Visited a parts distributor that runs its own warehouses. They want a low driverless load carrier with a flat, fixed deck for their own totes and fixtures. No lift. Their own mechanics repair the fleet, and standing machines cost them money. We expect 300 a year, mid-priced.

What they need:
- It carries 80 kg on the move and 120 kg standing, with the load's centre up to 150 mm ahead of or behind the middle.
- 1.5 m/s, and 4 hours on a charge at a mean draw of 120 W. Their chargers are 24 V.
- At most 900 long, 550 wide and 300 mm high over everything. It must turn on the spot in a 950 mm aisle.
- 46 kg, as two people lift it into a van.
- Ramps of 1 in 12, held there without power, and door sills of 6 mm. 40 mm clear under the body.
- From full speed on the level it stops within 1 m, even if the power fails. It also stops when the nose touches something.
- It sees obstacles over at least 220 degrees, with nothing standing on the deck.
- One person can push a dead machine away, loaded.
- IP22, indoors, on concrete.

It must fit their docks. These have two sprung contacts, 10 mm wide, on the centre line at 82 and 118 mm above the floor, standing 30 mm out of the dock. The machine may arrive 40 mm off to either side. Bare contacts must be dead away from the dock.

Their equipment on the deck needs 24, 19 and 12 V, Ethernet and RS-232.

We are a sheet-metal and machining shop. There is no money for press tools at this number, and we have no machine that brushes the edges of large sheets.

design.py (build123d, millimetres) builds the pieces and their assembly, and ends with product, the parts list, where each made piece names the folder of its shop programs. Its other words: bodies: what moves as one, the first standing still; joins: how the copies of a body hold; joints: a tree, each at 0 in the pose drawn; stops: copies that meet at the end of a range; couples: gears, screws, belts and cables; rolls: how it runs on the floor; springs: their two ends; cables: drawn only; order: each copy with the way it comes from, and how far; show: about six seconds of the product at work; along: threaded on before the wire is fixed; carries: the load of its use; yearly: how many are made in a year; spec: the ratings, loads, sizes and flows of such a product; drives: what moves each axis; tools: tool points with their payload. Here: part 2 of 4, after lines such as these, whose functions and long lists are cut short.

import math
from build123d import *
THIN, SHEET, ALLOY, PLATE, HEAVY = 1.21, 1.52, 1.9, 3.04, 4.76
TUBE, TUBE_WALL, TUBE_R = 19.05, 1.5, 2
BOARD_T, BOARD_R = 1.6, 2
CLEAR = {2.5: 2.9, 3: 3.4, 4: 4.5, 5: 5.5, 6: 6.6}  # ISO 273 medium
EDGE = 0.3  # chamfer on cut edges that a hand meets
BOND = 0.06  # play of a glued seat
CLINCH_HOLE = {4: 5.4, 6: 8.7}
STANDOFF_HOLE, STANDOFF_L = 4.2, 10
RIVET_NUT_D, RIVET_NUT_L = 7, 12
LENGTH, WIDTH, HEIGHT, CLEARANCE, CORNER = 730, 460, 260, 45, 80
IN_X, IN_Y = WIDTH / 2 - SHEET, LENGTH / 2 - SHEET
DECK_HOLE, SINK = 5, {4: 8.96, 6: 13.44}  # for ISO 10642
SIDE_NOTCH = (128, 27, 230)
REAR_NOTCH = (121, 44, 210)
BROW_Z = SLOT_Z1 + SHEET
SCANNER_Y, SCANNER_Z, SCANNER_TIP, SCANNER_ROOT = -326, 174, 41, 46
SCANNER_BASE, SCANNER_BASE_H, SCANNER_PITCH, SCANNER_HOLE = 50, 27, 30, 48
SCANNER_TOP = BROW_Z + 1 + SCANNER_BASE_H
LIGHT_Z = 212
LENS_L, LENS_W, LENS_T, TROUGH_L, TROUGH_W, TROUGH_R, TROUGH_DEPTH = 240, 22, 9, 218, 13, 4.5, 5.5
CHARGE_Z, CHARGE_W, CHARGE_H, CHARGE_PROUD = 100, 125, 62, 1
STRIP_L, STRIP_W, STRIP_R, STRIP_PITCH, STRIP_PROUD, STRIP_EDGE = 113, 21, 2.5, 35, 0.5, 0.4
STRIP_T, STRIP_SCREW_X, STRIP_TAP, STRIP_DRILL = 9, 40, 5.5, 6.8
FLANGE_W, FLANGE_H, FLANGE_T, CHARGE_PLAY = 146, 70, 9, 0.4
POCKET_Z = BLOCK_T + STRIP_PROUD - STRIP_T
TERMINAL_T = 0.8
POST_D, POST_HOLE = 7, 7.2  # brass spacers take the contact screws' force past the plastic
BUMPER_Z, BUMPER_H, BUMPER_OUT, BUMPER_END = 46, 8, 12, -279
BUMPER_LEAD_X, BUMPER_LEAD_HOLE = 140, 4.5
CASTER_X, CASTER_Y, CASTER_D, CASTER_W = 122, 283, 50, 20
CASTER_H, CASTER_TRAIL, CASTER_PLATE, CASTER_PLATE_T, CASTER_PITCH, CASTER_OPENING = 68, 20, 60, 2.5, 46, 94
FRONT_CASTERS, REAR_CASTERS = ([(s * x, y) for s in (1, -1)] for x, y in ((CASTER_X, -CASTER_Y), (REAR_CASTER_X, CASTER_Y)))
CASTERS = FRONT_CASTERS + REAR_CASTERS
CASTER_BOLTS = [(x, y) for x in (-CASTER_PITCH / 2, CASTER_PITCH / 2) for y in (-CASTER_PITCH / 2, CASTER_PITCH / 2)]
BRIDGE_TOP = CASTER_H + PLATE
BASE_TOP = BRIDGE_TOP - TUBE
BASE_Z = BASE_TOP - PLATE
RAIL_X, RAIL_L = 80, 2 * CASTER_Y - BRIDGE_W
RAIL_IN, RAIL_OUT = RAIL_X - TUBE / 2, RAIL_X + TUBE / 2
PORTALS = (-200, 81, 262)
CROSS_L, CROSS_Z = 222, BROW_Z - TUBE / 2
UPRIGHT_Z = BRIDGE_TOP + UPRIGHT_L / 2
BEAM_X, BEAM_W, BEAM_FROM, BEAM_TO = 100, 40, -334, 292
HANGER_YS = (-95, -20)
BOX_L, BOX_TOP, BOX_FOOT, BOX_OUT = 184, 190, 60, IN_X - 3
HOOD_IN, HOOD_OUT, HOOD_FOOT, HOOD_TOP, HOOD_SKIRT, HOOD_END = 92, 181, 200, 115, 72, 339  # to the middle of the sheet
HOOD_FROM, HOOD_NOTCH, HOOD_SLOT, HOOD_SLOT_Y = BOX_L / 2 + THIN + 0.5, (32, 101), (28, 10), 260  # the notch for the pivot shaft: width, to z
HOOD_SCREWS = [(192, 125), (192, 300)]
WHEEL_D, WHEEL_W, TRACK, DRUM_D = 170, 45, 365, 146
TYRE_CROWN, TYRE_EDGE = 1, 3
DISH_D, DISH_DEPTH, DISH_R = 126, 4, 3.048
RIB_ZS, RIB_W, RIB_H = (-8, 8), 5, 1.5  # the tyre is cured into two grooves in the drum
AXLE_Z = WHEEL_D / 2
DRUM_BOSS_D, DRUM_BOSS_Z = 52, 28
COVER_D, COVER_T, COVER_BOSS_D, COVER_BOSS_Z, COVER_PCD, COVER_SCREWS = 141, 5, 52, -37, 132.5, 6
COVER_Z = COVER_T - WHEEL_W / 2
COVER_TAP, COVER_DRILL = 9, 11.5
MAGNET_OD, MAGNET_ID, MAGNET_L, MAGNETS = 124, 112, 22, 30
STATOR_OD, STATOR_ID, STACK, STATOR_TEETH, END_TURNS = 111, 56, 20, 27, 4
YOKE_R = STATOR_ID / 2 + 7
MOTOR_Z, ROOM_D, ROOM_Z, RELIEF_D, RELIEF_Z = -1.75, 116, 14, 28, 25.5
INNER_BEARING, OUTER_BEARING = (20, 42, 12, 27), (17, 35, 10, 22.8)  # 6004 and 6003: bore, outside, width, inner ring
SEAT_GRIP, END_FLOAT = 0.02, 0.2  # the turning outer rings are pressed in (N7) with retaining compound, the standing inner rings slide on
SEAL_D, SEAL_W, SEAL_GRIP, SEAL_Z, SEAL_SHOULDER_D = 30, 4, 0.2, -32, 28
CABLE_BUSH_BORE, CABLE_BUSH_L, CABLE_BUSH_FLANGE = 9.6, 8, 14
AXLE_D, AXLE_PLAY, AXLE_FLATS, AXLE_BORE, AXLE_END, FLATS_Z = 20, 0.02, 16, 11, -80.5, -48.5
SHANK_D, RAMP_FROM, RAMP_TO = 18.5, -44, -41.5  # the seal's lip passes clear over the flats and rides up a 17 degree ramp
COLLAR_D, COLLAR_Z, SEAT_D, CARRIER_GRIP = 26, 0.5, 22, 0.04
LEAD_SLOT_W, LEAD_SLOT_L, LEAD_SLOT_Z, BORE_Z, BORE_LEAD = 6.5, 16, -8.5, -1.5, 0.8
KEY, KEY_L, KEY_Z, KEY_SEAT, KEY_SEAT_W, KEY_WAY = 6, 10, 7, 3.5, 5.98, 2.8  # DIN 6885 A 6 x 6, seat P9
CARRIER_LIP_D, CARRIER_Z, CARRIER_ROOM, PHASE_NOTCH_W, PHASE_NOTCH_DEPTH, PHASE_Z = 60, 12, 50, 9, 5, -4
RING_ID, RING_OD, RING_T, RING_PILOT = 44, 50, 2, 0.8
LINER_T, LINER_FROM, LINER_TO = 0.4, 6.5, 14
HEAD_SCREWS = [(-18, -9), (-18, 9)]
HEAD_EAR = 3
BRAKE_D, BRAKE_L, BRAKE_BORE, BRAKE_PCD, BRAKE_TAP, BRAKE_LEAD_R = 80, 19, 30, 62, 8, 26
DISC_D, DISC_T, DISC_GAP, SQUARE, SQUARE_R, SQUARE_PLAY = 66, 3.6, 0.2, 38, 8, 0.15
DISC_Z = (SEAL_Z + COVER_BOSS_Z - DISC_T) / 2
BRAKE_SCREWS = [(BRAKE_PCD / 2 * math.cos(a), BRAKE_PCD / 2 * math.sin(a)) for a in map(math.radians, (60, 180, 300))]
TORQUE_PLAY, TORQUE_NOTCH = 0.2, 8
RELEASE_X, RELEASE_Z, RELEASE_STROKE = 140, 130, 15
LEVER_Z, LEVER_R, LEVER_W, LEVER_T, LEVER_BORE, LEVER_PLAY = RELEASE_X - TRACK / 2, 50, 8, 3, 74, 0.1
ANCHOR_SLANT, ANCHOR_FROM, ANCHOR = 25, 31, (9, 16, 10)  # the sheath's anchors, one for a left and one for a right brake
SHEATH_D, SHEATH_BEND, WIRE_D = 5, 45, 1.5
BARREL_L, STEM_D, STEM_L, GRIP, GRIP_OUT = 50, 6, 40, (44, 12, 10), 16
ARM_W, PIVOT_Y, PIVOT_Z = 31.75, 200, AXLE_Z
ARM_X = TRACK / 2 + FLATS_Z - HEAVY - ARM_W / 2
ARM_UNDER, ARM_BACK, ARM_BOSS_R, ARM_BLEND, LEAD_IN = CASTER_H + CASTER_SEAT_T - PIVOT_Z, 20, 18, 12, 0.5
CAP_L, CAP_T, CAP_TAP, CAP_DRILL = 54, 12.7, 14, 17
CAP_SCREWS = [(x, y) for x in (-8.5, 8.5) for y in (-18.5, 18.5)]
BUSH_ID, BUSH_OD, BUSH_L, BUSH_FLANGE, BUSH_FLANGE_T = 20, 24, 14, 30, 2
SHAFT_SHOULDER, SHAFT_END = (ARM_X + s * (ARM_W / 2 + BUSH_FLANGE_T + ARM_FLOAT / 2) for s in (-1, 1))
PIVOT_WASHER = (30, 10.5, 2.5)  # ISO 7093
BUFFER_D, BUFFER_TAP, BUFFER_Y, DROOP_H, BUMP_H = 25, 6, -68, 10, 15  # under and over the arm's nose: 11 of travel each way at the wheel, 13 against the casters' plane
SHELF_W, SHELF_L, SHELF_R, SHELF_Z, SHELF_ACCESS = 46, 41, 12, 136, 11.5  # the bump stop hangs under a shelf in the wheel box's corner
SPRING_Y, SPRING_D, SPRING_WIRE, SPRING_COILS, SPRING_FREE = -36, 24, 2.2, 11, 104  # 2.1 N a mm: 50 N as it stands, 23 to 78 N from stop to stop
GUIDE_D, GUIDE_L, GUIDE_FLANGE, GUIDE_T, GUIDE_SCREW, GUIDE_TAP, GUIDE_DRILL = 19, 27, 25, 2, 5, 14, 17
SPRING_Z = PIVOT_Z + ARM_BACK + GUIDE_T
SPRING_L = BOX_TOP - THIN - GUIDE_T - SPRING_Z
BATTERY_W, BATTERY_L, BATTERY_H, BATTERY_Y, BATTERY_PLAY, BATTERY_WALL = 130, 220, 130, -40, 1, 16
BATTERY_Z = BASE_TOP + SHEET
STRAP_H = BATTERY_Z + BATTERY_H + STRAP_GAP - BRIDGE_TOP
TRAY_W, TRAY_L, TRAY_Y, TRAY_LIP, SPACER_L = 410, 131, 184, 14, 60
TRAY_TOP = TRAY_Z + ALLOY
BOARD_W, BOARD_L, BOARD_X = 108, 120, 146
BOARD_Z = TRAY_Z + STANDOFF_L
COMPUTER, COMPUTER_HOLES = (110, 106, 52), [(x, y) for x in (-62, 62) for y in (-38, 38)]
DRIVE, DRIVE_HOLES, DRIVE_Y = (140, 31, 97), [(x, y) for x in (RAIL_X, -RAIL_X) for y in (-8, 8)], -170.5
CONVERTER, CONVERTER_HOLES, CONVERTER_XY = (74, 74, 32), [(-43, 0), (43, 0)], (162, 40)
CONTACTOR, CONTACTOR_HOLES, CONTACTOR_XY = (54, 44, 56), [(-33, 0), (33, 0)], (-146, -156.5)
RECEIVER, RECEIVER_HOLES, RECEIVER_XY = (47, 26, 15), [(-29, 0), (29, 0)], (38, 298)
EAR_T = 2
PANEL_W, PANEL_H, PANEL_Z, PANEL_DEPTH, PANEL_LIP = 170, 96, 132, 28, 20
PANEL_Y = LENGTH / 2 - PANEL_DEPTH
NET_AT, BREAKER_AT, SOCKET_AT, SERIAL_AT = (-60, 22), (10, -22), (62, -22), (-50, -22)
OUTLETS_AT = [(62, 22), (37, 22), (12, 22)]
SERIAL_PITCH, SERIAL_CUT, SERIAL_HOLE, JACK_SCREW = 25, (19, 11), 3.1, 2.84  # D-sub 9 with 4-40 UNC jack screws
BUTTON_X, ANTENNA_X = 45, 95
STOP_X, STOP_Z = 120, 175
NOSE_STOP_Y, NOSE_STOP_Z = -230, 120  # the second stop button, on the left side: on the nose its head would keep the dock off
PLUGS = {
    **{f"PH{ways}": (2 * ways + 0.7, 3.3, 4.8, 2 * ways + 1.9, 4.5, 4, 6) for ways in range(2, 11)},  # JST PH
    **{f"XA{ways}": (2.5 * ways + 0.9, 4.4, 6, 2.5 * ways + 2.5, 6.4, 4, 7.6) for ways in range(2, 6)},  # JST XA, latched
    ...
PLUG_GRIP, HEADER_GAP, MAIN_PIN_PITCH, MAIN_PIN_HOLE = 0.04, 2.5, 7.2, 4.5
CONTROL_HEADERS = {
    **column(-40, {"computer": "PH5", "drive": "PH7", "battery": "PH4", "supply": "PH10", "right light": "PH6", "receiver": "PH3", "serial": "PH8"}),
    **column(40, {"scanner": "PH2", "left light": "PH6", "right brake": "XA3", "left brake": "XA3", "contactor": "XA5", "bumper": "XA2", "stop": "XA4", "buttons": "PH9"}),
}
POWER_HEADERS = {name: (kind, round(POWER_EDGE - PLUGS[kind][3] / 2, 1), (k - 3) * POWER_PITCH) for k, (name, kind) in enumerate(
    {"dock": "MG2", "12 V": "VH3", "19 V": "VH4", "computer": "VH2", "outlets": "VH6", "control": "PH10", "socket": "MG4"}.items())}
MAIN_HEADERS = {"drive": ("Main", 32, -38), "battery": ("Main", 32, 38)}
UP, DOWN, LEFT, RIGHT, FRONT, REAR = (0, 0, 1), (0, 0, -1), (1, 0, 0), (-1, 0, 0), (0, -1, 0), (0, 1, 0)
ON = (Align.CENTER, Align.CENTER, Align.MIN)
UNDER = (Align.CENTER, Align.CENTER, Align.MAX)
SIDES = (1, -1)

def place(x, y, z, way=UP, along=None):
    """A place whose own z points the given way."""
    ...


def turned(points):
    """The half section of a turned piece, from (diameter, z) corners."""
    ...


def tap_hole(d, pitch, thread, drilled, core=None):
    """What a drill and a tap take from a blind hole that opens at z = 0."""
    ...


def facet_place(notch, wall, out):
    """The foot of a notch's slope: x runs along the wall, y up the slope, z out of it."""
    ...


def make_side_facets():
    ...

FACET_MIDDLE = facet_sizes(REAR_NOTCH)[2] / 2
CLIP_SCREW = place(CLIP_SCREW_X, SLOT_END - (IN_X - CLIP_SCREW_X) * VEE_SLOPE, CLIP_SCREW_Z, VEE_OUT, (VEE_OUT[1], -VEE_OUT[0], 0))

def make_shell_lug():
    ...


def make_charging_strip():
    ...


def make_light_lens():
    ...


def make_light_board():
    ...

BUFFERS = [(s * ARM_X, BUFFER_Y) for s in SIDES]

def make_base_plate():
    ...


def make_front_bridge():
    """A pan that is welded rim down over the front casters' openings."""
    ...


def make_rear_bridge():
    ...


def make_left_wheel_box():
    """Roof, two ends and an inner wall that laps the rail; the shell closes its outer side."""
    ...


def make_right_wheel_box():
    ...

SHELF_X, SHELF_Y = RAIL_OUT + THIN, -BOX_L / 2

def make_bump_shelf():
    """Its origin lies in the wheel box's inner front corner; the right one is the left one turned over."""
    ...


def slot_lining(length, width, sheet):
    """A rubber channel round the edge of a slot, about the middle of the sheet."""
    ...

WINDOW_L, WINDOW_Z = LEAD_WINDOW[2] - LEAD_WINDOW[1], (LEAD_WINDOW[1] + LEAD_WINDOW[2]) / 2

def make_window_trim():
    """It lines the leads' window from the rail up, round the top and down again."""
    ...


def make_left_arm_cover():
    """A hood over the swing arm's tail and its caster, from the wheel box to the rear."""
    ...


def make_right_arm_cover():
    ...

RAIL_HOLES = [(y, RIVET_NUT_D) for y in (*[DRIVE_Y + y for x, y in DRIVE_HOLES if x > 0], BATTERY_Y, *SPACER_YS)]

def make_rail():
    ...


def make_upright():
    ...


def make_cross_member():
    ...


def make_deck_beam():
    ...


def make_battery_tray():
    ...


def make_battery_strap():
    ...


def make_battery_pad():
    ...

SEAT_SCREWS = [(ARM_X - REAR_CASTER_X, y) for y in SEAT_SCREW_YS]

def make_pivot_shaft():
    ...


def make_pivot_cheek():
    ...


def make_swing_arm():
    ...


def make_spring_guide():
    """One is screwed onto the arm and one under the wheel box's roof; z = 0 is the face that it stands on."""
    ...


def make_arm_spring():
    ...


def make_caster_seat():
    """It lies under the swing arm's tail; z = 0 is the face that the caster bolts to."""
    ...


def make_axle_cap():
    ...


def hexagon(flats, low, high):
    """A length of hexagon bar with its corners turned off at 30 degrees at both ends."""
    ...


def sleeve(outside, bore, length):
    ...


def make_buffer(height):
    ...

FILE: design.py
def make_bush():
    with BuildPart() as bush:
        revolve(turned([(BUSH_ID + 0.6, BUSH_FLANGE_T), (BUSH_ID, BUSH_FLANGE_T - 0.3), (BUSH_ID, -BUSH_L), (BUSH_OD - 0.6, -BUSH_L), (BUSH_OD + 0.04, 0.6 - BUSH_L),
                        (BUSH_OD + 0.04, 0), (BUSH_FLANGE, 0), (BUSH_FLANGE, BUSH_FLANGE_T)]), Axis.Z)
    return bush.part


def swing_to(face, z):
    """The angle at which a face of the arm, so far over the pivot, meets the far edge of a buffer that ends at z."""
    along, rise = PIVOT_Y - BUFFER_Y + BUFFER_D / 2, z - PIVOT_Z
    return round(math.degrees(math.atan2(rise, along) - math.asin(face / math.hypot(along, rise))), 2)


DROOP, BUMP = swing_to(ARM_UNDER, BASE_TOP + DROOP_H), swing_to(ARM_BACK, SHELF_Z - BUMP_H)


# ---------------------------------------------------------------- hub motor

STACK_FROM, STACK_TO = MOTOR_Z - STACK / 2, MOTOR_Z + STACK / 2
MAGNET_TO = MOTOR_Z + MAGNET_L / 2
AXLE_TIP = ROOM_Z + OUTER_BEARING[2]
INNER_BEARING_Z, SHOULDER_Z, RING_Z = COVER_Z - INNER_BEARING[2], ROOM_Z - END_FLOAT, COVER_Z - RING_PILOT
INNER_JOURNAL, OUTER_JOURNAL, CARRIER_SEAT = AXLE_D - AXLE_PLAY, OUTER_BEARING[0] - AXLE_PLAY, SEAT_D + CARRIER_GRIP
COVER_HOLES = [(COVER_PCD / 2 * math.cos(a), COVER_PCD / 2 * math.sin(a)) for a in (2 * math.pi * k / COVER_SCREWS for k in range(COVER_SCREWS))]

# Corners of the turned outlines as (diameter, z), each from the free end toward the chuck
AXLE_LONG_END = [(SHANK_D - 1.5, AXLE_END), (SHANK_D, AXLE_END + 0.75), (SHANK_D, RAMP_FROM), (INNER_JOURNAL, RAMP_TO), (INNER_JOURNAL, COVER_Z), (COLLAR_D, COVER_Z),
                 (COLLAR_D, COLLAR_Z)]
AXLE_SHORT_END = [(OUTER_BEARING[0] - 1, AXLE_TIP), (OUTER_JOURNAL, AXLE_TIP - 0.5), (OUTER_JOURNAL, SHOULDER_Z), (SEAT_D - 1, SHOULDER_Z),
                  (CARRIER_SEAT, SHOULDER_Z - 0.5), (CARRIER_SEAT, COLLAR_Z), (COLLAR_D, COLLAR_Z)]
DRUM_INSIDE = [(COVER_D + 1, -WHEEL_W / 2), (COVER_D, 0.5 - WHEEL_W / 2), (COVER_D, COVER_Z), (MAGNET_OD + BOND + 1, COVER_Z), (MAGNET_OD + BOND, COVER_Z + 0.5),
               (MAGNET_OD + BOND, MAGNET_TO), (ROOM_D, MAGNET_TO), (ROOM_D, ROOM_Z), (OUTER_BEARING[1] + 1, ROOM_Z), (OUTER_BEARING[1] - SEAT_GRIP, ROOM_Z + 0.5),
               (OUTER_BEARING[1] - SEAT_GRIP, AXLE_TIP), (RELIEF_D, AXLE_TIP), (RELIEF_D, RELIEF_Z)]
DRUM_OUTSIDE = [(DRUM_BOSS_D - 3, DRUM_BOSS_Z), (DRUM_BOSS_D, DRUM_BOSS_Z - 1.5), (DRUM_BOSS_D, WHEEL_W / 2), (DRUM_D, WHEEL_W / 2)]
COVER_INSIDE = [(RING_OD + BOND, COVER_Z), (RING_OD + BOND, RING_Z), (INNER_BEARING[1] + 1, RING_Z), (INNER_BEARING[1] - SEAT_GRIP, RING_Z - 0.5),
                (INNER_BEARING[1] - SEAT_GRIP, INNER_BEARING_Z), (SEAL_SHOULDER_D, INNER_BEARING_Z), (SEAL_SHOULDER_D, SEAL_Z)]
COVER_SEAL_SEAT = [(SEAL_D + 1, COVER_BOSS_Z), (SEAL_D, SEAL_Z - SEAL_W), (SEAL_D, SEAL_Z)]
COVER_RIM = [(COVER_D - 1, COVER_Z), (COVER_D - BOND, COVER_Z - 0.5), (COVER_D - BOND, EDGE - WHEEL_W / 2)]
COVER_OUTSIDE = [(COVER_BOSS_D, COVER_BOSS_Z), (COVER_BOSS_D, -WHEEL_W / 2), (COVER_D - BOND - 2 * EDGE, -WHEEL_W / 2)]
CARRIER_OUTSIDE = [(STATOR_ID - 1, STACK_FROM), (STATOR_ID - BOND, STACK_FROM + 0.5), (STATOR_ID - BOND, STACK_TO), (CARRIER_LIP_D, STACK_TO), (CARRIER_LIP_D, CARRIER_Z)]
CARRIER_INSIDE = [(CARRIER_ROOM, STACK_FROM), (CARRIER_ROOM, COLLAR_Z), (SEAT_D + 1, COLLAR_Z), (SEAT_D, COLLAR_Z + 0.5), (SEAT_D, CARRIER_Z)]


def make_axle():
    with BuildPart() as axle:
        revolve(turned([(0, AXLE_TIP), *AXLE_SHORT_END[:-1], *AXLE_LONG_END[::-1], (AXLE_BORE + 2 * BORE_LEAD, AXLE_END), (AXLE_BORE, AXLE_END + BORE_LEAD), (AXLE_BORE, BORE_Z),
                        (0, BORE_Z + 0.18 * AXLE_BORE)]), Axis.Z)
        with Locations(*[(s * (AXLE_FLATS + AXLE_D) / 2, 0, FLATS_Z) for s in SIDES]):
            Box(AXLE_D, AXLE_D, FLATS_Z - AXLE_END, align=UNDER, mode=Mode.SUBTRACT)
        with BuildSketch(Plane.YZ):
            with Locations((0, LEAD_SLOT_Z)):
                SlotOverall(LEAD_SLOT_L, LEAD_SLOT_W, rotation=90)
        extrude(amount=COLLAR_D, both=True, mode=Mode.SUBTRACT)
        with BuildSketch(Plane.YZ.offset(SEAT_D / 2 - KEY_SEAT)):
            with Locations((0, KEY_Z)):
                SlotOverall(KEY_L, KEY_SEAT_W, rotation=90)
        extrude(amount=KEY, mode=Mode.SUBTRACT)
    return axle.part


def make_drum():
    with BuildPart() as drum:
        revolve(turned([(0, DRUM_BOSS_Z), *DRUM_OUTSIDE, (DRUM_D, -WHEEL_W / 2), *DRUM_INSIDE, (0, RELIEF_Z)]), Axis.Z)
        with BuildSketch(Plane.XZ) as dish:
            with Locations((DRUM_BOSS_D / 2, WHEEL_W / 2 - DISH_DEPTH)):
                Rectangle((DISH_D - DRUM_BOSS_D) / 2, DISH_DEPTH, align=(Align.MIN, Align.MIN))
            fillet(dish.vertices().group_by(Axis.Y)[0], DISH_R)
        revolve(axis=Axis.Z, mode=Mode.SUBTRACT)
        with Locations(*[(0, 0, z - RIB_W / 2) for z in RIB_ZS]):
            add(sleeve(WHEEL_D, DRUM_D - 2 * RIB_H, RIB_W), mode=Mode.SUBTRACT)
        with Locations(*[place(x, y, COVER_Z, DOWN) for x, y in COVER_HOLES]):
            add(tap_hole(4, 0.7, COVER_TAP, COVER_DRILL), mode=Mode.SUBTRACT)
    return drum.part


def brake_square(play=0.0):
    with BuildSketch() as square:
        RectangleRounded(SQUARE + play, SQUARE + play, SQUARE_R + play / 2)
    return square.sketch


def make_hub_cover():
    with BuildPart() as cover:
        revolve(turned([*COVER_INSIDE, *COVER_SEAL_SEAT[::-1], *COVER_OUTSIDE, *COVER_RIM[::-1]]), Axis.Z)
        with BuildSketch(Plane.XY.offset(SEAL_Z)):
            Circle(COVER_BOSS_D)
            add(brake_square(), mode=Mode.SUBTRACT)
        extrude(amount=COVER_BOSS_Z - SEAL_Z, mode=Mode.SUBTRACT)
        chamfer(cover.faces().sort_by(Axis.Z)[0].outer_wire().edges(), LEAD_IN)
        with Locations(*COVER_HOLES):
            Hole(CLEAR[4] / 2, WHEEL_W)
    return cover.part


def wire_line(hand):
    """The lever's eye in the hub's frame, with z along the release wire and y toward the axle."""
    slant = math.radians(ANCHOR_SLANT)
    return place(LEVER_R, 0, LEVER_Z, (-math.sin(slant), hand * math.cos(slant), 0), (0, 0, -hand))


def make_brake_body():
    """Magnet, springs, armature and end plate as one, released."""
    front, low, high = FLATS_Z + BRAKE_L, DISC_Z - DISC_GAP, DISC_Z + DISC_T + DISC_GAP
    room, recess = COVER_BOSS_D + 2, COVER_BOSS_Z - 1
    with BuildPart() as brake:
        revolve(turned([(BRAKE_BORE, FLATS_Z), (BRAKE_D, FLATS_Z), (BRAKE_D, front), (room, front), (room, high), (DISC_D + 2, high), (DISC_D + 2, low), (room, low),
                        (room, recess), (BRAKE_BORE, recess)]), Axis.Z)
        for hand in SIDES:
            with Locations(wire_line(hand) * Pos(0, -ANCHOR[0] / 2, ANCHOR_FROM)):
                Box(*ANCHOR, align=(Align.CENTER, Align.MIN, Align.MIN))
            with Locations(wire_line(hand) * Pos(0, 0, ANCHOR_FROM + ANCHOR[2])):
                CounterBoreHole(WIRE_D / 2 + 0.25, SHEATH_D / 2, ANCHOR[2] / 2, ANCHOR[2])
        with Locations((0, 0, LEVER_Z - (LEVER_T + LEVER_PLAY) / 2)):
            add(sleeve(BRAKE_D + 1, LEVER_BORE - LEVER_PLAY, LEVER_T + LEVER_PLAY), mode=Mode.SUBTRACT)
        with Locations(*[place(x, y, FLATS_Z, DOWN) for x, y in BRAKE_SCREWS]):
            Hole(4 / 2, BRAKE_TAP)
    return brake.part


def make_brake_lever():
    """The hand release's ramp ring; the brake's springs turn it back."""
    with BuildPart() as lever:
        with BuildSketch(Plane.XY.offset(LEVER_Z)):
            Circle(BRAKE_D / 2)
            with Locations((LEVER_R / 2, 0)):
                SlotCenterToCenter(LEVER_R, LEVER_W)
            Circle(LEVER_BORE / 2, mode=Mode.SUBTRACT)
            with Locations((LEVER_R, 0)):
                Circle(WIRE_D, mode=Mode.SUBTRACT)
        extrude(amount=LEVER_T / 2, both=True)
    return lever.part


def make_brake_disc():
    with BuildPart() as disc:
        with BuildSketch(Plane.XY.offset(DISC_Z)):
            Circle(DISC_D / 2)
            add(brake_square(SQUARE_PLAY), mode=Mode.SUBTRACT)
        extrude(amount=DISC_T)
    return disc.part


def make_torque_plate():
    """It carries the brake on the axle's flats, shut in between their ends and the swing arm; z = 0 is the face toward the arm."""
    with BuildSketch() as keyed:
        Circle((SHANK_D + TORQUE_PLAY) / 2)
        Rectangle(AXLE_FLATS + TORQUE_PLAY, AXLE_D, mode=Mode.INTERSECT)
    with BuildPart() as plate:
        with BuildSketch():
            Circle(BRAKE_D / 2)
            add(keyed.sketch, mode=Mode.SUBTRACT)
            with Locations((BRAKE_D / 2, 0)):
                SlotCenterToCenter(BRAKE_D - 2 * BRAKE_LEAD_R, TORQUE_NOTCH, mode=Mode.SUBTRACT)
        extrude(amount=-HEAVY)
        with Locations(*BRAKE_SCREWS):
            CounterSinkHole(CLEAR[4] / 2, SINK[4] / 2, counter_sink_angle=90)
    return plate.part


def make_stator_carrier():
    with BuildPart() as carrier:
        revolve(turned([*CARRIER_OUTSIDE, *CARRIER_INSIDE[::-1]]), Axis.Z)
        Box(SEAT_D / 2 + KEY_WAY, KEY, WHEEL_W, align=(Align.MIN, Align.CENTER, Align.CENTER), mode=Mode.SUBTRACT)
        with Locations((0, 0, STACK_FROM)):
            Box(STATOR_ID, PHASE_NOTCH_W, PHASE_NOTCH_DEPTH, align=(Align.MIN, Align.CENTER, Align.MIN), mode=Mode.SUBTRACT)
        with Locations(*HEAD_SCREWS):
            Hole(2.5 / 2)
    return carrier.part


def make_tyre():
    half, shoulder = WHEEL_W / 2, WHEEL_D / 2 - TYRE_CROWN
    with BuildPart() as tyre:
        with BuildSketch(Plane.XZ) as section:
            with BuildLine():
                Polyline((shoulder, half), (DRUM_D / 2, half), (DRUM_D / 2, -half), (shoulder, -half))
                ThreePointArc((shoulder, -half), (WHEEL_D / 2, 0), (shoulder, half))
            make_face()
            fillet(section.vertices().group_by(Axis.X)[-1], TYRE_EDGE)
            with Locations(*[(DRUM_D / 2, z) for z in RIB_ZS]):
                Rectangle(2 * RIB_H, RIB_W)
        revolve(axis=Axis.Z)
    return tyre.part


def make_stator():
    shoe = STATOR_OD / 2 - 2.5
    with BuildPart() as stator:
        with BuildSketch(Plane.XY.offset(STACK_FROM)):
            Circle(STATOR_OD / 2)
            Circle(STATOR_ID / 2, mode=Mode.SUBTRACT)
            with PolarLocations(STATOR_OD / 2, STATOR_TEETH, 180 / STATOR_TEETH):
                Rectangle(6, 2.2, mode=Mode.SUBTRACT)
        extrude(amount=STACK)
        with BuildSketch(Plane.XY.offset(STACK_FROM - END_TURNS)):
            with PolarLocations(0, STATOR_TEETH):
                Polygon((YOKE_R, -3.5), (shoe - 1, -5.4), (shoe - 1, 5.4), (YOKE_R, 3.5), align=None)
        extrude(amount=STACK + 2 * END_TURNS)
    return stator.part


def make_magnet_ring():
    with BuildPart() as ring:
        with BuildSketch(Plane.XY.offset(MAGNET_TO)):
            Circle(MAGNET_OD / 2)
            Circle(MAGNET_ID / 2, mode=Mode.SUBTRACT)
            with PolarLocations(MAGNET_ID / 2, MAGNETS):
                Rectangle(6, 1.5, mode=Mode.SUBTRACT)
        extrude(amount=-MAGNET_L)
    return ring.part


HEAD_IN, HEAD_OUT = 17, 24


def make_encoder_head():
    with BuildPart() as head:
        with BuildSketch(Plane.XY.offset(COLLAR_Z)):
            with Locations((HEAD_SCREWS[0][0], 0)):
                SlotOverall(25, 7, rotation=90)
            with Locations(*HEAD_SCREWS):
                Circle(CLEAR[2.5] / 2, mode=Mode.SUBTRACT)
        extrude(amount=-HEAD_EAR)
        with Locations((-(HEAD_IN + HEAD_OUT) / 2, 0, COLLAR_Z)):
            Box(HEAD_OUT - HEAD_IN, 10, COLLAR_Z - RING_Z - RING_T - 0.6, align=UNDER)
    return head.part


def make_key():
    with BuildPart() as key:
        with BuildSketch(Plane.YZ):
            SlotOverall(KEY_L, KEY, rotation=90)
        extrude(amount=KEY)
    return key.part


def make_inner_ring(bearing):
    return sleeve(bearing[3], bearing[0], bearing[2])


def make_outer_ring(bearing):
    _, outside, width, inner = bearing
    shield = outside - 6
    with BuildPart() as ring:
        revolve(turned([(inner + 0.1, 0.3), (shield, 0.3), (shield, 0), (outside, 0), (outside, width), (shield, width), (shield, width - 0.3), (inner + 0.1, width - 0.3)]), Axis.Z)
    return ring.part


def make_cable_bush():
    """It lines the mouth of the axle's bore, which is z = 0."""
    outside = AXLE_BORE - BOND
    with BuildPart() as bush:
        revolve(turned([(CABLE_BUSH_BORE, CABLE_BUSH_L), (CABLE_BUSH_BORE, 0), (CABLE_BUSH_BORE + 2, -1), (CABLE_BUSH_FLANGE, -1), (CABLE_BUSH_FLANGE, 0), (outside, 0),
                        (outside, CABLE_BUSH_L - 0.5), (outside - 0.6, CABLE_BUSH_L)]), Axis.Z)
    return bush.part


def make_slot_liner():
    """A length of sleeving, flattened into the axle's lead slot."""
    with BuildPart() as liner:
        with BuildSketch():
            SlotOverall(LEAD_SLOT_L, LEAD_SLOT_W)
            SlotOverall(LEAD_SLOT_L - 2 * LINER_T, LEAD_SLOT_W - 2 * LINER_T, mode=Mode.SUBTRACT)
        extrude(amount=LINER_TO - LINER_FROM)
    return liner.part


def make_lead_grommet():
    """It lines a hole in the shell's wall, whose inner face is z = 0."""
    with BuildPart() as grommet:
        revolve(turned([(3.3, -SHEET), (BUMPER_LEAD_HOLE + 0.2, -SHEET), (BUMPER_LEAD_HOLE + 0.2, 0), (7, 0), (7, 1), (3.3, 1)]), Axis.Z)
    return grommet.part


def make_shaft_seal():
    lip, outside = INNER_JOURNAL, SEAL_D + SEAL_GRIP
    with BuildPart() as seal:
        revolve(turned([(outside, 0), (outside, SEAL_W), (SEAL_D - 2.5, SEAL_W), (SEAL_D - 2.5, 1.2), (lip + 3.5, 1.2), (lip + 2.5, SEAL_W), (lip, SEAL_W), (lip, SEAL_W - 1), (lip + 2, 0)]), Axis.Z)
    return seal.part


# ---------------------------------------------------------------- casters, with the floor at z = 0

RACE_D, RACE_Z, CROWN_Z, KINGPIN, CASTER_AXLE, FORK_LEG = 44, 60, 55, 10, 8, 2.5


def make_caster_plate():
    under = CASTER_H - CASTER_PLATE_T
    with BuildPart() as plate:
        with BuildSketch(Plane.XY.offset(under)):
            RectangleRounded(CASTER_PLATE, CASTER_PLATE, 6)
            with Locations(*CASTER_BOLTS):
                Circle(CLEAR[6] / 2, mode=Mode.SUBTRACT)
        extrude(amount=CASTER_PLATE_T)
        revolve(turned([(0, under), (RACE_D - 6, under), (RACE_D, RACE_Z + 2), (RACE_D, RACE_Z), (KINGPIN, RACE_Z), (KINGPIN, CROWN_Z - 0.1), (20, CROWN_Z - 0.1),
                        (18, CROWN_Z - 2), (0, CROWN_Z - 2)]), Axis.Z)
    return plate.part


def make_caster_fork():
    inside = CASTER_W / 2 + 0.3
    with BuildPart() as fork:
        with BuildSketch(Plane.YZ.offset(inside)):
            Polygon((-CASTER_TRAIL - 8, CASTER_D / 2), (-CASTER_TRAIL + 6, CASTER_D / 2 - 5), (17, CROWN_Z), (-17, CROWN_Z), align=None)
            with Locations((-CASTER_TRAIL, CASTER_D / 2)):
                Circle(8)
        extrude(amount=FORK_LEG)
        mirror(about=Plane.YZ)
        with Locations((0, 0, CROWN_Z)):
            add(sleeve(RACE_D, KINGPIN + 0.1, RACE_Z - CROWN_Z))
        with Locations(place(0, -CASTER_TRAIL, CASTER_D / 2, LEFT)):
            Cylinder(CASTER_AXLE / 2, 2 * (inside + FORK_LEG + 1.5))
    return fork.part


def make_caster_wheel():
    with BuildPart() as wheel:
        Cylinder(CASTER_D / 2, CASTER_W)
        fillet(wheel.edges().filter_by(GeomType.CIRCLE), 7)
        with Locations(place(0, 0, CASTER_W / 2 - 2), place(0, 0, 2 - CASTER_W / 2, DOWN)):
            add(sleeve(32, 16, 2), mode=Mode.SUBTRACT)
        Hole((CASTER_AXLE + 0.06) / 2)
    return wheel.part


# ---------------------------------------------------------------- electrics

def plug_nose(kind, grip=0.0):
    """The keyed nose of a plug, and so the room in its socket, whose mouth is z = 0."""
    width, thick, length = PLUGS[kind][:3]
    with BuildPart() as nose:
        with BuildSketch() as outline:
            Rectangle(width + grip, thick + grip)
            chamfer(outline.vertices().group_by(Axis.X)[-1], thick / 4)
        extrude(amount=-length)
    return nose.part


def make_plug(kind):
    with BuildPart() as plug:
        Box(*PLUGS[kind][3:6], align=ON)
        chamfer(plug.faces().sort_by(Axis.Z)[-1].edges(), 0.6)
        add(plug_nose(kind, PLUG_GRIP))
    return plug.part


def make_header(kind):
    with BuildPart() as header:
        Box(*PLUGS[kind][3:5], PLUGS[kind][6], align=UNDER)
        add(plug_nose(kind), mode=Mode.SUBTRACT)
    return header.part


def unit(size, holes, ports, fins=0, screw_size=4):
    """A cased unit on a flange, with its sockets, its cooling fins and its screw terminals."""
    width, length, height = size
    with BuildPart() as case:
        with BuildSketch():
            RectangleRounded(width, length, 3)
        extrude(amount=height)
        with BuildSketch():
            RectangleRounded(2 * max(x for x, _ in holes) + 10, length, 3)
            with Locations(*holes):
                Circle(CLEAR[screw_size] / 2, mode=Mode.SUBTRACT)
        extrude(amount=EAR_T)
        if fins:
            with Locations((0, 0, height)):
                with GridLocations((width - 10) / fins, 0, fins, 1):
                    Box((width - 10) / fins - 2, length, 7, align=UNDER, mode=Mode.SUBTRACT)
        for kind, port in ports.values():
            with Locations(port):
                if kind in PLUGS:
                    add(plug_nose(kind), mode=Mode.SUBTRACT)
                else:
                    Box(kind, kind, 6, align=UNDER)
    return case.part


# Sockets by the kind of their plug, screw terminals and glands by their size
DRIVE_PORTS = {name: (kind, place(x, 0, DRIVE[2])) for name, kind, x in (
    ("left motor", "Motor", 60), ("left encoder", "PH8", 36), ("bus", "PH7", 0), ("right encoder", "PH8", -36), ("right motor", "Motor", -60))}
DRIVE_PORTS["supply"] = ("Main", place(-DRIVE[0] / 2, 0, 76, RIGHT))
COMPUTER_PORTS = {name: (kind, place(x, -COMPUTER[1] / 2, 22, FRONT)) for name, kind, x in (("supply", "VH2", -30), ("net", "Net", -6), ("scanner", "Net", 18), ("bus", "PH5", 42))}
COMPUTER_PORTS["antenna"] = (6, place(-12, COMPUTER[1] / 2 + 6, 36, REAR))
CONVERTER_PORTS = {"leads": (10, place(CONVERTER[0] / 2 + 6, 18, 14, LEFT))}
CONTACTOR_PORTS = {"in": (16, place(14, 0, CONTACTOR[2] + 6)), "out": (16, place(-14, 0, CONTACTOR[2] + 6)), "coil": (7, place(20, CONTACTOR[1] / 2 + 6, 40, REAR))}
RECEIVER_PORTS = {"bus": ("PH3", place(10, 0, RECEIVER[2])), "antenna": (6, place(-12, 0, RECEIVER[2] + 6))}
BATTERY_PORTS = {"power": ("Main", place(-50, BATTERY_L / 2 - 36, BATTERY_H)), "data": ("PH4", place(50, BATTERY_L / 2 - 20, BATTERY_H))}


def make_servo_drive():
    """It stands on its edge across the rails, with its fins to the front."""
    _, thick, height = DRIVE
    with BuildPart() as drive:
        add(unit(DRIVE, DRIVE_HOLES, DRIVE_PORTS, screw_size=5))
        with Locations((0, -thick / 2, 0)):
            with GridLocations(9, 0, 14, 1):
                Box(7, 7, height, align=(Align.CENTER, Align.MIN, Align.MIN), mode=Mode.SUBTRACT)
    return drive.part


def make_battery():
    with BuildPart() as pack:
        Box(BATTERY_W, BATTERY_L, BATTERY_H, align=ON)
        fillet(pack.edges(), 4)
        with Locations(*[(0, s * BATTERY_L / 4, BATTERY_H) for s in SIDES]):
            Box(70, 24, 18, align=UNDER, mode=Mode.SUBTRACT)
            Box(70, 8, 5, align=UNDER)
        for kind, port in BATTERY_PORTS.values():
            with Locations(port):
                add(plug_nose(kind), mode=Mode.SUBTRACT)
    return pack.part


def panel_device(thread, length, bezel, proud, hollow=0):
    """A round device whose bezel bears on the panel at z = 0."""
    with BuildPart() as device:
        Cylinder(thread / 2, length, align=UNDER)
        Cylinder(bezel / 2, proud, align=ON)
        chamfer(device.faces().sort_by(Axis.Z)[-1].edges(), min(proud / 3, 2))
        if hollow:
            with Locations((0, 0, proud)):
                add(sleeve(hollow, hollow / 2, 2 * proud).moved(Pos(0, 0, -2 * proud)), mode=Mode.SUBTRACT)
    return device.part


STOP_L, NET_L, SOCKET_L, OUTLET_L, BUTTON_L, GAUGE_L, ANTENNA_L, SERIAL_L = 42, 28, 24, 18, 28, 30, 16, 14  # behind the panel
BREAKER, BREAKER_TERMINAL_X = (38, 44, 44), 10


def make_stop_head():
    with BuildPart() as head:
        revolve(turned([(0, 0), (18, 0), (18, 12), (40, 14), (40, 20), (30, 24), (0, 25)]), Axis.Z)
    return head.part


def make_release_barrel():
    """It holds the twist lock and the switch, and takes the sheath at its far end."""
    with BuildPart() as barrel:
        add(panel_device(12, BARREL_L, 18, 3))
        with Locations((0, 0, 3)):
            CounterBoreHole(WIRE_D / 2 + 0.25, (STEM_D + LEVER_PLAY) / 2, STEM_L + 3)
    return barrel.part


def make_release_handle():
    with BuildPart() as handle:
        with Locations((0, 0, GRIP_OUT)):
            Box(*GRIP, align=ON)
        fillet(handle.edges(), 4)
        revolve(turned([(0, -STEM_L), (STEM_D, -STEM_L), (STEM_D, 3), (10, 3), (10, GRIP_OUT + 2), (0, GRIP_OUT + 2)]), Axis.Z)
    return handle.part


def make_net_port():
    with BuildPart() as port:
        add(panel_device(22, NET_L + 4, 28, 3))
        with Locations(place(0, 0, 3), place(0, 0, -NET_L - 4, DOWN)):
            add(plug_nose("Net"), mode=Mode.SUBTRACT)
    return port.part


def make_breaker():
    """Its case bears on the back of the panel at z = 0."""
    with BuildPart() as breaker:
        Box(*BREAKER, align=UNDER)
        Cylinder(12 / 2, 10, align=ON)
        with Locations(Location((0, 0, 8), (-9, 0, 0))):
            Cone(2, 2.6, 17, align=ON)
        with Locations(*[(s * BREAKER_TERMINAL_X, 0, -BREAKER[2]) for s in SIDES]):
            Box(12, BREAKER[1] - 6, 4, align=UNDER)
    return breaker.part


def make_serial_port():
    """Its flange bears on the back of the panel at z = 0."""
    with BuildPart() as port:
        Box(31, 12.5, 4, align=UNDER)
        Box(19, 11, SERIAL_L, align=UNDER)
        with BuildSketch() as shell:
            Trapezoid(18, 8.4, 80)
            fillet(shell.vertices(), 2)
        extrude(amount=6)
        with Locations(*[(2.77 * k, -1.42, 6) for k in range(-2, 3)], *[(2.77 * (k + 0.5), 1.42, 6) for k in range(-2, 2)]):
            Hole(0.55, 5)
        with GridLocations(SERIAL_PITCH, 0, 2, 1):
            Hole(JACK_SCREW / 2)
    return port.part

def make_jack_screw():
    with BuildPart() as post:
        add(hexagon(4.75, 0, 4.7))
        Cylinder(JACK_SCREW / 2, 6, align=UNDER)
        with Locations((0, 0, 4.7)):
            Hole(JACK_SCREW / 2, 3.8)
    return post.part


TERMINAL_L = 18


def make_ring_terminal():
    with BuildPart() as terminal:
        with BuildSketch():
            Circle(4.5)
            Rectangle(TERMINAL_L, 5, align=(Align.MIN, Align.CENTER))
            Circle(4.3 / 2, mode=Mode.SUBTRACT)
        extrude(amount=TERMINAL_T)
        with Locations(place(TERMINAL_L, 0, 3, LEFT)):
            Cylinder(2.8, 10, align=UNDER)
    return terminal.part


CLIP_BORE, CLIP_REACH, CLIP_T, HANGER_BORE, HANGER_REACH = 9.4, 11, 1.2, 18, 18
CLIP_LOOP_Z = CLIP_BORE / 2 + CLIP_T + 0.1


def make_cable_clip(bore, reach, width, screw_size):
    with BuildPart() as clip:
        with BuildSketch(Plane.XZ):
            with Locations((-reach, 0)):
                Rectangle(reach + width / 2, CLIP_T, align=(Align.MIN, Align.MIN))
            with Locations((-reach, bore / 2 + CLIP_T + 0.1)):
                Circle(bore / 2 + CLIP_T)
                Circle(bore / 2, mode=Mode.SUBTRACT)
        extrude(amount=width / 2, both=True)
        Hole(CLEAR[screw_size] / 2)
    return clip.part


# ---------------------------------------------------------------- fasteners

KEY_AF = {"cap": {2.5: 2, 3: 2.5, 4: 3, 6: 5}, "low": {2.5: 1.5, 3: 2, 4: 2.5, 5: 3, 6: 4, 10: 6}}
CAP_HEAD = {2.5: 4.5, 3: 5.5, 4: 7, 6: 10}
BUTTON_HEAD = {2.5: 4.7, 3: 5.7, 4: 7.6, 5: 9.5, 6: 10.5, 10: 17.5}


def screw(head, d, length, top, key):
    with BuildPart() as part:
        revolve(turned([(0, -length), (0.77 * d, -length), (d, 0.11 * d - length), *head, (0, top)]), Axis.Z)
        with BuildSketch(Plane.XY.offset(top)):
            RegularPolygon(key / 2, 6, major_radius=False)
        extrude(amount=-0.4 * d, mode=Mode.SUBTRACT)
    return part.part


def make_cap_screw(d, length):  # ISO 4762
    head = CAP_HEAD[d]
    return screw([(d, 0), (head, 0), (head, 0.9 * d), (0.9 * head, d)], d, length, d, KEY_AF["cap"][d])


def make_button_screw(d, length):  # ISO 7380
    head, high = BUTTON_HEAD[d], 0.55 * d
    return screw([(d, 0), (head, 0), (head, 0.15 * high), (0.9 * head, 0.45 * high), (0.72 * head, 0.75 * high), (0.48 * head, high)], d, length, high, KEY_AF["low"][d])


def make_countersunk_screw(d, length):  # ISO 10642
    return screw([(d, -0.62 * d), (2.24 * d, 0)], d, length, 0, KEY_AF["low"][d])


def make_nut(d, flats, height, collar=0):
    with BuildPart() as nut:
        add(hexagon(flats, 0, height))
        if collar:
            with Locations((0, 0, height)):
                Cone(0.47 * flats, 0.4 * flats, collar, align=ON)
        Hole(d / 2)
    return nut.part


def make_clinch_nut(d, body, height):
    with BuildPart() as nut:
        revolve(turned([(d, -0.9), (CLINCH_HOLE[d], -0.9), (CLINCH_HOLE[d], 0), (body, 0), (body, height), (d, height)]), Axis.Z)
    return nut.part


def make_stud(d, length):
    with BuildPart() as stud:
        Cylinder(d / 2, length, align=ON)
        chamfer(stud.faces().sort_by(Axis.Z)[-1].edges(), 0.45)
    return stud.part


def make_spacer():
    with BuildPart() as spacer:
        add(hexagon(10, 0, SPACER_L))
        Cylinder(5 / 2, 8, align=UNDER)
        with Locations((0, 0, SPACER_L)):
            Hole(5 / 2, 12)
    return spacer.part


# ---------------------------------------------------------------- places

HUBS = [place(s * TRACK / 2, 0, AXLE_Z, (s, 0, 0), UP) for s in SIDES]
ARMS = [Pos(s * ARM_X, PIVOT_Y, PIVOT_Z) for s in SIDES]
SEATS = [place(x, y, CASTER_H, DOWN, (s, 0, 0)) for s, (x, y) in zip(SIDES, REAR_CASTERS)]
SHAFT_ENDS = [place(s * SHAFT_END, PIVOT_Y, PIVOT_Z, (s, 0, 0)) for s in SIDES]
CAPS = [place(s * ARM_X, 0, AXLE_Z - AXLE_FLATS / 2, DOWN) for s in SIDES]
SHELVES = [place(s * SHELF_X, SHELF_Y, SHELF_Z + PLATE / 2, (0, 0, s), (s, 0, 0)) for s in SIDES]
SPRINGS = [Pos(s * ARM_X, SPRING_Y, SPRING_Z) for s in SIDES]
TORQUE_PLATES = [at * place(0, 0, FLATS_Z - HEAVY, DOWN) for at in HUBS]
HANGERS = [place(s * BEAM_X, y, BROW_Z, DOWN, (-s, 0, 0)) for s in SIDES for y in HANGER_YS]
CLIP = CLIP_SCREW * Pos(0, 0, -SHEET) * Rot(180, 0, 0)
FACETS = [facet_place(SIDE_NOTCH, IN_X, (s, 0, 0)) for s in SIDES]
REAR_FACETS = facet_place(REAR_NOTCH, IN_Y, REAR)
CONSOLE = REAR_FACETS * Pos(0, FACET_MIDDLE, 0)
PANEL = place(0, PANEL_Y, PANEL_Z, REAR, RIGHT)
STOP = place(STOP_X, LENGTH / 2, STOP_Z, REAR)
NOSE_STOP = place(WIDTH / 2, NOSE_STOP_Y, NOSE_STOP_Z, LEFT)
RELEASES = [place(s * RELEASE_X, LENGTH / 2, RELEASE_Z, REAR) for s in SIDES]
BLOCK = place(0, FLANGE_T - IN_Y, CHARGE_Z, FRONT)
STRIP_SCREWS = [BLOCK * place(s * STRIP_SCREW_X, t * STRIP_PITCH / 2, 0, DOWN, RIGHT) for s in (-1, 1) for t in SIDES]
LENSES = [place(s * IN_X, 0, LIGHT_Z, (-s, 0, 0)) for s in SIDES]
LIGHT_BACKS = [lens * Pos(0, 0, LENS_T + BOARD_T) for lens in LENSES]
SCANNER_AT, BATTERY_AT = Pos(0, SCANNER_Y, SCANNER_TOP), Pos(0, BATTERY_Y, BATTERY_Z)
DRIVE_AT, RECEIVER_AT, COMPUTER_AT = Pos(0, DRIVE_Y, BRIDGE_TOP), Pos(*RECEIVER_XY, BRIDGE_TOP), Pos(0, TRAY_Y, TRAY_TOP)
CONTROL_AT, POWER_AT = (Pos(s * BOARD_X, TRAY_Y, BOARD_Z) for s in SIDES)
CONVERTERS = [place(s * CONVERTER_XY[0], CONVERTER_XY[1], BOX_TOP, UP, REAR) for s in SIDES]
CONTACTOR_AT = place(*CONTACTOR_XY, BASE_TOP, UP, REAR)
BUTTONS, ANTENNAS = ([CONSOLE * Pos(s * x, 0, 0) for s in SIDES] for x in (BUTTON_X, ANTENNA_X))
OUTLETS = [PANEL * Pos(*at) for at in OUTLETS_AT]
UNITS_ON = [at * Pos(x, y, 0) for at, holes in ((CONTACTOR_AT, CONTACTOR_HOLES), (RECEIVER_AT, RECEIVER_HOLES)) for x, y in holes]
CONVERTERS_ON = [at * Pos(x, y, 0) for at in CONVERTERS for x, y in CONVERTER_HOLES]
HOODS_ON = [Pos(s * x, y, BASE_TOP) for s in SIDES for x, y in HOOD_SCREWS]
BEHIND = Pos(0, 0, -SHEET) * Rot(180, 0, 0)
RAIL_NUTS = [Pos(s * RAIL_X, y, BRIDGE_TOP) for s in SIDES for y, _ in RAIL_HOLES]
BEAM_NUTS = [Pos(s * BEAM_X, y, BROW_Z) for y in PORTALS for s in SIDES]

# Every socket, terminal and gland: name -> (kind, place)
PORTS = {f"control {name}": (kind, CONTROL_AT * Pos(x, y, BOARD_T + PLUGS[kind][6]) * Rot(0, 0, 90)) for name, (kind, x, y) in CONTROL_HEADERS.items()}
PORTS |= {f"{side} light": ("PH6", back * Pos(0, 0, PLUGS["PH6"][6])) for side, back in zip(("left", "right"), LIGHT_BACKS)}
PORTS |= {f"power {name}": (kind, POWER_AT * Pos(x, y, BOARD_T + PLUGS[kind][6])) for name, (kind, x, y) in (POWER_HEADERS | MAIN_HEADERS).items()}
ON_BOARDS = list(PORTS)
for owner, at, ports in (("drive", DRIVE_AT, DRIVE_PORTS), ("computer", COMPUTER_AT, COMPUTER_PORTS), ("battery", BATTERY_AT, BATTERY_PORTS), ("receiver", RECEIVER_AT, RECEIVER_PORTS),
                         ("12 V", CONVERTERS[0], CONVERTER_PORTS), ("19 V", CONVERTERS[1], CONVERTER_PORTS), ("contactor", CONTACTOR_AT, CONTACTOR_PORTS)):
    PORTS |= {f"{owner} {name}": (kind, at * port) for name, (kind, port) in ports.items()}
PORTS |= {
    "net port": ("Net", PANEL * place(*NET_AT, -NET_L - 4, DOWN)),
    "stop": (0, STOP * place(0, 0, -STOP_L, DOWN)),
    "nose stop": (0, NOSE_STOP * place(0, 0, -STOP_L, DOWN)),
    **{f"{side} release": (0, at * place(0, -12 / 2, 6 - BARREL_L, FRONT)) for side, at in zip(("left", "right"), RELEASES)},
    "socket": (0, PANEL * place(*SOCKET_AT, -SOCKET_L, DOWN)),
    "serial port": (0, PANEL * place(*SERIAL_AT, -SHEET - SERIAL_L, DOWN)),
    "gauge": (0, CONSOLE * place(-22 / 2, 0, 4 - GAUGE_L, RIGHT)),
    "bumper": (0, place(BUMPER_LEAD_X, -LENGTH / 2, BUMPER_Z + BUMPER_H / 2, REAR)),
    **{f"breaker {name}": (0, PANEL * Pos(*BREAKER_AT) * place(s * BREAKER_TERMINAL_X, 0, -SHEET - BREAKER[2] - 4, DOWN)) for name, s in (("in", -1), ("out", 1))},
    **{f"outlet {volts}": (0, at * place(0, 0, -OUTLET_L, DOWN)) for volts, at in zip((24, 19, 12), OUTLETS)},
    **{f"{name} button": (0, at * place(-19 / 2, 0, 14 - BUTTON_L, RIGHT)) for name, at in zip(("power", "reset"), BUTTONS)},
    **{f"{name} antenna": (0, at * place(s * 12 / 2, 0, 3 - ANTENNA_L, (s, 0, 0))) for name, at, s in zip(("wifi", "radio"), ANTENNAS, (-1, 1))},
    **{f"{name} strip": (0, at * place(TERMINAL_L, 0, 3, LEFT)) for name, at in zip(("plus", "minus"), STRIP_SCREWS)},
    **{f"scanner {name}": (0, SCANNER_AT * place(x, SCANNER_BASE / 2, -14, REAR)) for name, x in (("data", -6), ("supply", 6))},
}
PLUGGED = {kind: [name for name, port in PORTS.items() if port[0] == kind] for kind in PLUGS}
HEADED = {kind: [name for name in PLUGGED[kind] if name in ON_BOARDS] for kind in PLUGS}

if __name__ == "__main__":
    m25x8, m3x8, m4x8, m4x10, m4x12, m5x12, m5x40, m6x8, m6x10, m10x20 = (make_button_screw(*size) for size in (
        (2.5, 8), (3, 8), (4, 8), (4, 10), (4, 12), (5, 12), (5, 40), (6, 8), (6, 10), (10, 20)))
    encoder_screw, axle_screw, light_screw = make_cap_screw(2.5, 10), make_cap_screw(6, 25), make_cap_screw(3, 8)
    sunk4, sunk6, stud, clinch4, clinch6 = make_countersunk_screw(4, 10), make_countersunk_screw(6, 20), make_stud(4, 12), make_clinch_nut(4, 7.9, 2), make_clinch_nut(6, 11, 4)
    lock4, washer4, rivet_nut, standoff = make_nut(4, 7, 3.2, 1.8), sleeve(9, 4.3, 0.8), sleeve(RIVET_NUT_D, 5, RIVET_NUT_L), sleeve(STANDOFF_HOLE, 3, STANDOFF_L)
    nut12, nut19, nut22, spacer = make_nut(12, 15, 3), make_nut(19, 22, 3), make_nut(22, 27, 4), make_spacer()
    rail, upright, cross_member, beam, lug = make_rail(), make_upright(), make_cross_member(), make_deck_beam(), make_shell_lug()
    side_facets, lens, light_board, strip, terminal = make_side_facets(), make_light_lens(), make_light_board(), make_charging_strip(), make_ring_terminal()
    cheek, arm, axle_cap, caster_seat, bush = make_pivot_cheek(), make_swing_arm(), make_axle_cap(), make_caster_seat(), make_bush()
    clip, hanger, post, jack_screw = make_cable_clip(CLIP_BORE, CLIP_REACH, 8, 2.5), make_cable_clip(HANGER_BORE, HANGER_REACH, 10, 4), sleeve(POST_D, 4.3, POCKET_Z), make_jack_screw()
    slot_liner, brake_body, brake_disc, torque_plate = make_slot_liner(), make_brake_body(), make_brake_disc(), make_torque_plate()
    pivot_washer, droop_stop, bump_stop = sleeve(*PIVOT_WASHER), make_buffer(DROOP_H), make_buffer(BUMP_H)
    shelf, spring, guide, window_trim, hood_grommet = make_bump_shelf(), make_arm_spring(), make_spring_guide(), make_window_trim(), slot_lining(*HOOD_SLOT, ALLOY)
    brake_lever, barrel, handle = make_brake_lever(), make_release_barrel(), make_release_handle()
    axle, drum, cover, carrier, tyre, key, cable_bush = make_axle(), make_drum(), make_hub_cover(), make_stator_carrier(), make_tyre(), make_key(), make_cable_bush()
    stator, magnets, read_head, code_ring, seal = make_stator(), make_magnet_ring(), make_encoder_head(), sleeve(RING_OD, RING_ID, RING_T), make_shaft_seal()
    big_inner, big_outer, small_inner, small_outer = (ring(size) for size in (INNER_BEARING, OUTER_BEARING) for ring in (make_inner_ring, make_outer_ring))
    caster_plate, caster_fork, caster_wheel = make_caster_plate(), make_caster_fork(), make_caster_wheel()
    converter = unit(CONVERTER, CONVERTER_HOLES, CONVERTER_PORTS, fins=8)
    stop_body, stop_head = panel_device(22, STOP_L, 48, 3), make_stop_head()
    outlet, button, antenna = panel_device(12, OUTLET_L, 16, 5, 10), panel_device(19, BUTTON_L, 22, 2), panel_device(12, ANTENNA_L, 26, 9)
    plugs = {kind: [PORTS[name][1] * plug for name in PLUGGED[kind]] for kind, plug in zip(PLUGS, map(make_plug, PLUGS))}
    headers = {kind: [PORTS[name][1] * header for name in HEADED[kind]] for kind in PLUGS if HEADED[kind] for header in [make_header(kind)]}

    assembly = Compound(children=[
        Pos(0, 0, BASE_Z) * make_base_plate(),  # Base plate-1
        place(0, -CASTER_Y, CASTER_H, DOWN) * make_front_bridge(),  # Front bridge-1
        Pos(0, CASTER_Y, BRIDGE_TOP) * make_rear_bridge(),  # Rear bridge-1
        *[Pos(s * RAIL_X, 0, BASE_TOP + TUBE / 2) * rail for s in SIDES],  # Rail
        *[place(s * RAIL_X, y, UPRIGHT_Z, (-s, 0, 0), (0, -s, 0)) * upright for y in PORTALS for s in SIDES],  # Upright
        *[place(0, y, CROSS_Z, UP, REAR) * cross_member for y in PORTALS],  # Cross member
        BATTERY_AT * make_battery_tray(),  # Battery tray-1
        Location() * make_left_wheel_box(),  # Left wheel box-1
        Location() * make_right_wheel_box(),  # Right wheel box-1
        *[at * shelf for at in SHELVES],  # Bump shelf
        *[place(s * (RAIL_OUT + THIN / 2), 0, WINDOW_Z, LEFT, UP) * window_trim for s in SIDES],  # Window trim
        *[at * Pos(0, 0, -THIN) * stud for at in CONVERTERS_ON],  # Converter stud
        *[place(s * (RAIL_IN - PLATE), PIVOT_Y, BASE_TOP, (s, 0, 0), (0, s, 0)) * cheek for s in SIDES],  # Pivot cheek
        place(0, PIVOT_Y, PIVOT_Z, LEFT) * make_pivot_shaft(),  # Pivot shaft-1
        *[Pos(cx + x, cy + y, BRIDGE_TOP) * clinch6 for cx, cy in FRONT_CASTERS for x, y in CASTER_BOLTS],  # Caster nut
        *[at * place(0, 0, -PLATE, DOWN) * clinch4 for at in UNITS_ON],  # Unit nut
        *[at * place(0, 0, -PLATE, DOWN) * clinch4 for at in HOODS_ON],  # Cover nut
        *[at * Pos(0, 0, -RIVET_NUT_L) * rivet_nut for at in RAIL_NUTS + BEAM_NUTS],  # Rivet nut
        *[Pos(x, y, 0) * caster_plate for x, y in CASTERS],  # Caster plate
        *[Pos(x, y, 0) * caster_fork for x, y in CASTERS],  # Caster fork
        *[place(x, y - CASTER_TRAIL, CASTER_D / 2, LEFT) * caster_wheel for x, y in CASTERS],  # Caster wheel
        *[place(cx + x, cy + y, CASTER_H - CASTER_PLATE_T, DOWN) * m6x10 for cx, cy in CASTERS for x, y in CASTER_BOLTS],  # Caster screw

        *[at * arm for at in ARMS],  # Swing arm
        *[at * place(t * ARM_W / 2, 0, 0, (t, 0, 0)) * bush for at in ARMS for t in SIDES],  # Pivot bush
        *[at * pivot_washer for at in SHAFT_ENDS],  # Pivot washer
        *[at * Pos(0, 0, PIVOT_WASHER[2]) * m10x20 for at in SHAFT_ENDS],  # Pivot screw
        *[at * axle_cap for at in CAPS],  # Axle cap
        *[at * Pos(x, y, CAP_T) * axle_screw for at in CAPS for x, y in CAP_SCREWS],  # Axle cap screw
        *[at * caster_seat for at in SEATS],  # Caster seat
        *[at * Pos(x, y, 0) * sunk6 for at in SEATS for x, y in SEAT_SCREWS],  # Seat screw
        *[Pos(x, y, BASE_TOP) * droop_stop for x, y in BUFFERS],  # Droop stop
        *[place(x, y, SHELF_Z, DOWN) * bump_stop for x, y in BUFFERS],  # Bump stop
        *[place(x, y, z, way) * m6x8 for z, way in ((BASE_Z, DOWN), (SHELF_Z + PLATE, UP)) for x, y in BUFFERS],  # Buffer screw
        *[at * spring for at in SPRINGS],  # Arm spring
        *[at * end * guide for end in (Pos(0, 0, -GUIDE_T), place(0, 0, SPRING_L + GUIDE_T, DOWN)) for at in SPRINGS],  # Spring guide
        *[at * place(0, SPRING_Y - PIVOT_Y, ARM_UNDER, DOWN) * m5x40 for at in ARMS],  # Lower guide screw
        *[at * Pos(0, 0, BOX_TOP - SPRING_Z) * m5x12 for at in SPRINGS],  # Upper guide screw
        Location() * make_left_arm_cover(),  # Left arm cover-1
        Location() * make_right_arm_cover(),  # Right arm cover-1
        *[place(s * RELEASE_X, HOOD_SLOT_Y, HOOD_TOP, UP, REAR) * hood_grommet for s in SIDES],  # Cover grommet
        *[at * Pos(0, 0, ALLOY) * m4x8 for at in HOODS_ON],  # Cover screw

        *[at * axle for at in HUBS],  # Axle
        *[at * Pos(0, 0, AXLE_END) * cable_bush for at in HUBS],  # Cable bush
        *[at * place(s * LINER_FROM, 0, LEAD_SLOT_Z, (s, 0, 0), UP) * slot_liner for at in HUBS for s in SIDES],  # Slot liner
        *[at * Pos(SEAT_D / 2 - KEY_SEAT, 0, KEY_Z) * key for at in HUBS],  # Key
        *[at * carrier for at in HUBS],  # Stator carrier
        *[at * stator for at in HUBS],  # Stator
        *[at * read_head for at in HUBS],  # Encoder head
        *[at * place(x, y, COLLAR_Z - HEAD_EAR, DOWN) * encoder_screw for at in HUBS for x, y in HEAD_SCREWS],  # Encoder screw
        *[at * Pos(0, 0, INNER_BEARING_Z) * big_inner for at in HUBS],  # Inboard bearing inner ring
        *[at * Pos(0, 0, INNER_BEARING_Z) * big_outer for at in HUBS],  # Inboard bearing outer ring
        *[at * Pos(0, 0, ROOM_Z) * small_inner for at in HUBS],  # Outboard bearing inner ring
        *[at * Pos(0, 0, ROOM_Z) * small_outer for at in HUBS],  # Outboard bearing outer ring
        *[at * drum for at in HUBS],  # Drum
        *[at * tyre for at in HUBS],  # Tyre
        *[at * magnets for at in HUBS],  # Magnet ring
        *[at * cover for at in HUBS],  # Hub cover
        *[at * Pos(0, 0, RING_Z) * code_ring for at in HUBS],  # Encoder ring
        *[at * Pos(0, 0, SEAL_Z - SEAL_W) * seal for at in HUBS],  # Shaft seal
        *[at * place(x, y, -WHEEL_W / 2, DOWN) * m4x12 for at in HUBS for x, y in COVER_HOLES],  # Hub screw
        *[at * brake_body for at in HUBS],  # Brake body
        *[at * brake_disc for at in HUBS],  # Brake disc
        *[at * brake_lever for at in HUBS],  # Brake lever
        *[at * torque_plate for at in TORQUE_PLATES],  # Torque plate
        *[at * Pos(x, y, 0) * sunk4 for at in TORQUE_PLATES for x, y in BRAKE_SCREWS],  # Brake screw

        BATTERY_AT * make_battery(),  # Battery-1
        Pos(0, BATTERY_Y, BRIDGE_TOP) * make_battery_strap(),  # Battery strap-1
        Pos(0, BATTERY_Y, BRIDGE_TOP + STRAP_H) * make_battery_pad(),  # Battery pad-1
        *[Pos(s * RAIL_X, BATTERY_Y, BRIDGE_TOP + SHEET) * m5x12 for s in SIDES],  # Strap screw
        DRIVE_AT * make_servo_drive(),  # Servo drive-1
        *[DRIVE_AT * Pos(x, y, EAR_T) * m5x12 for x, y in DRIVE_HOLES],  # Drive screw
        CONVERTERS[0] * converter,  # Converter 12 V-1
        CONVERTERS[1] * converter,  # Converter 19 V-1
        CONTACTOR_AT * unit(CONTACTOR, CONTACTOR_HOLES, CONTACTOR_PORTS),  # Contactor-1
        RECEIVER_AT * unit(RECEIVER, RECEIVER_HOLES, RECEIVER_PORTS),  # Receiver-1
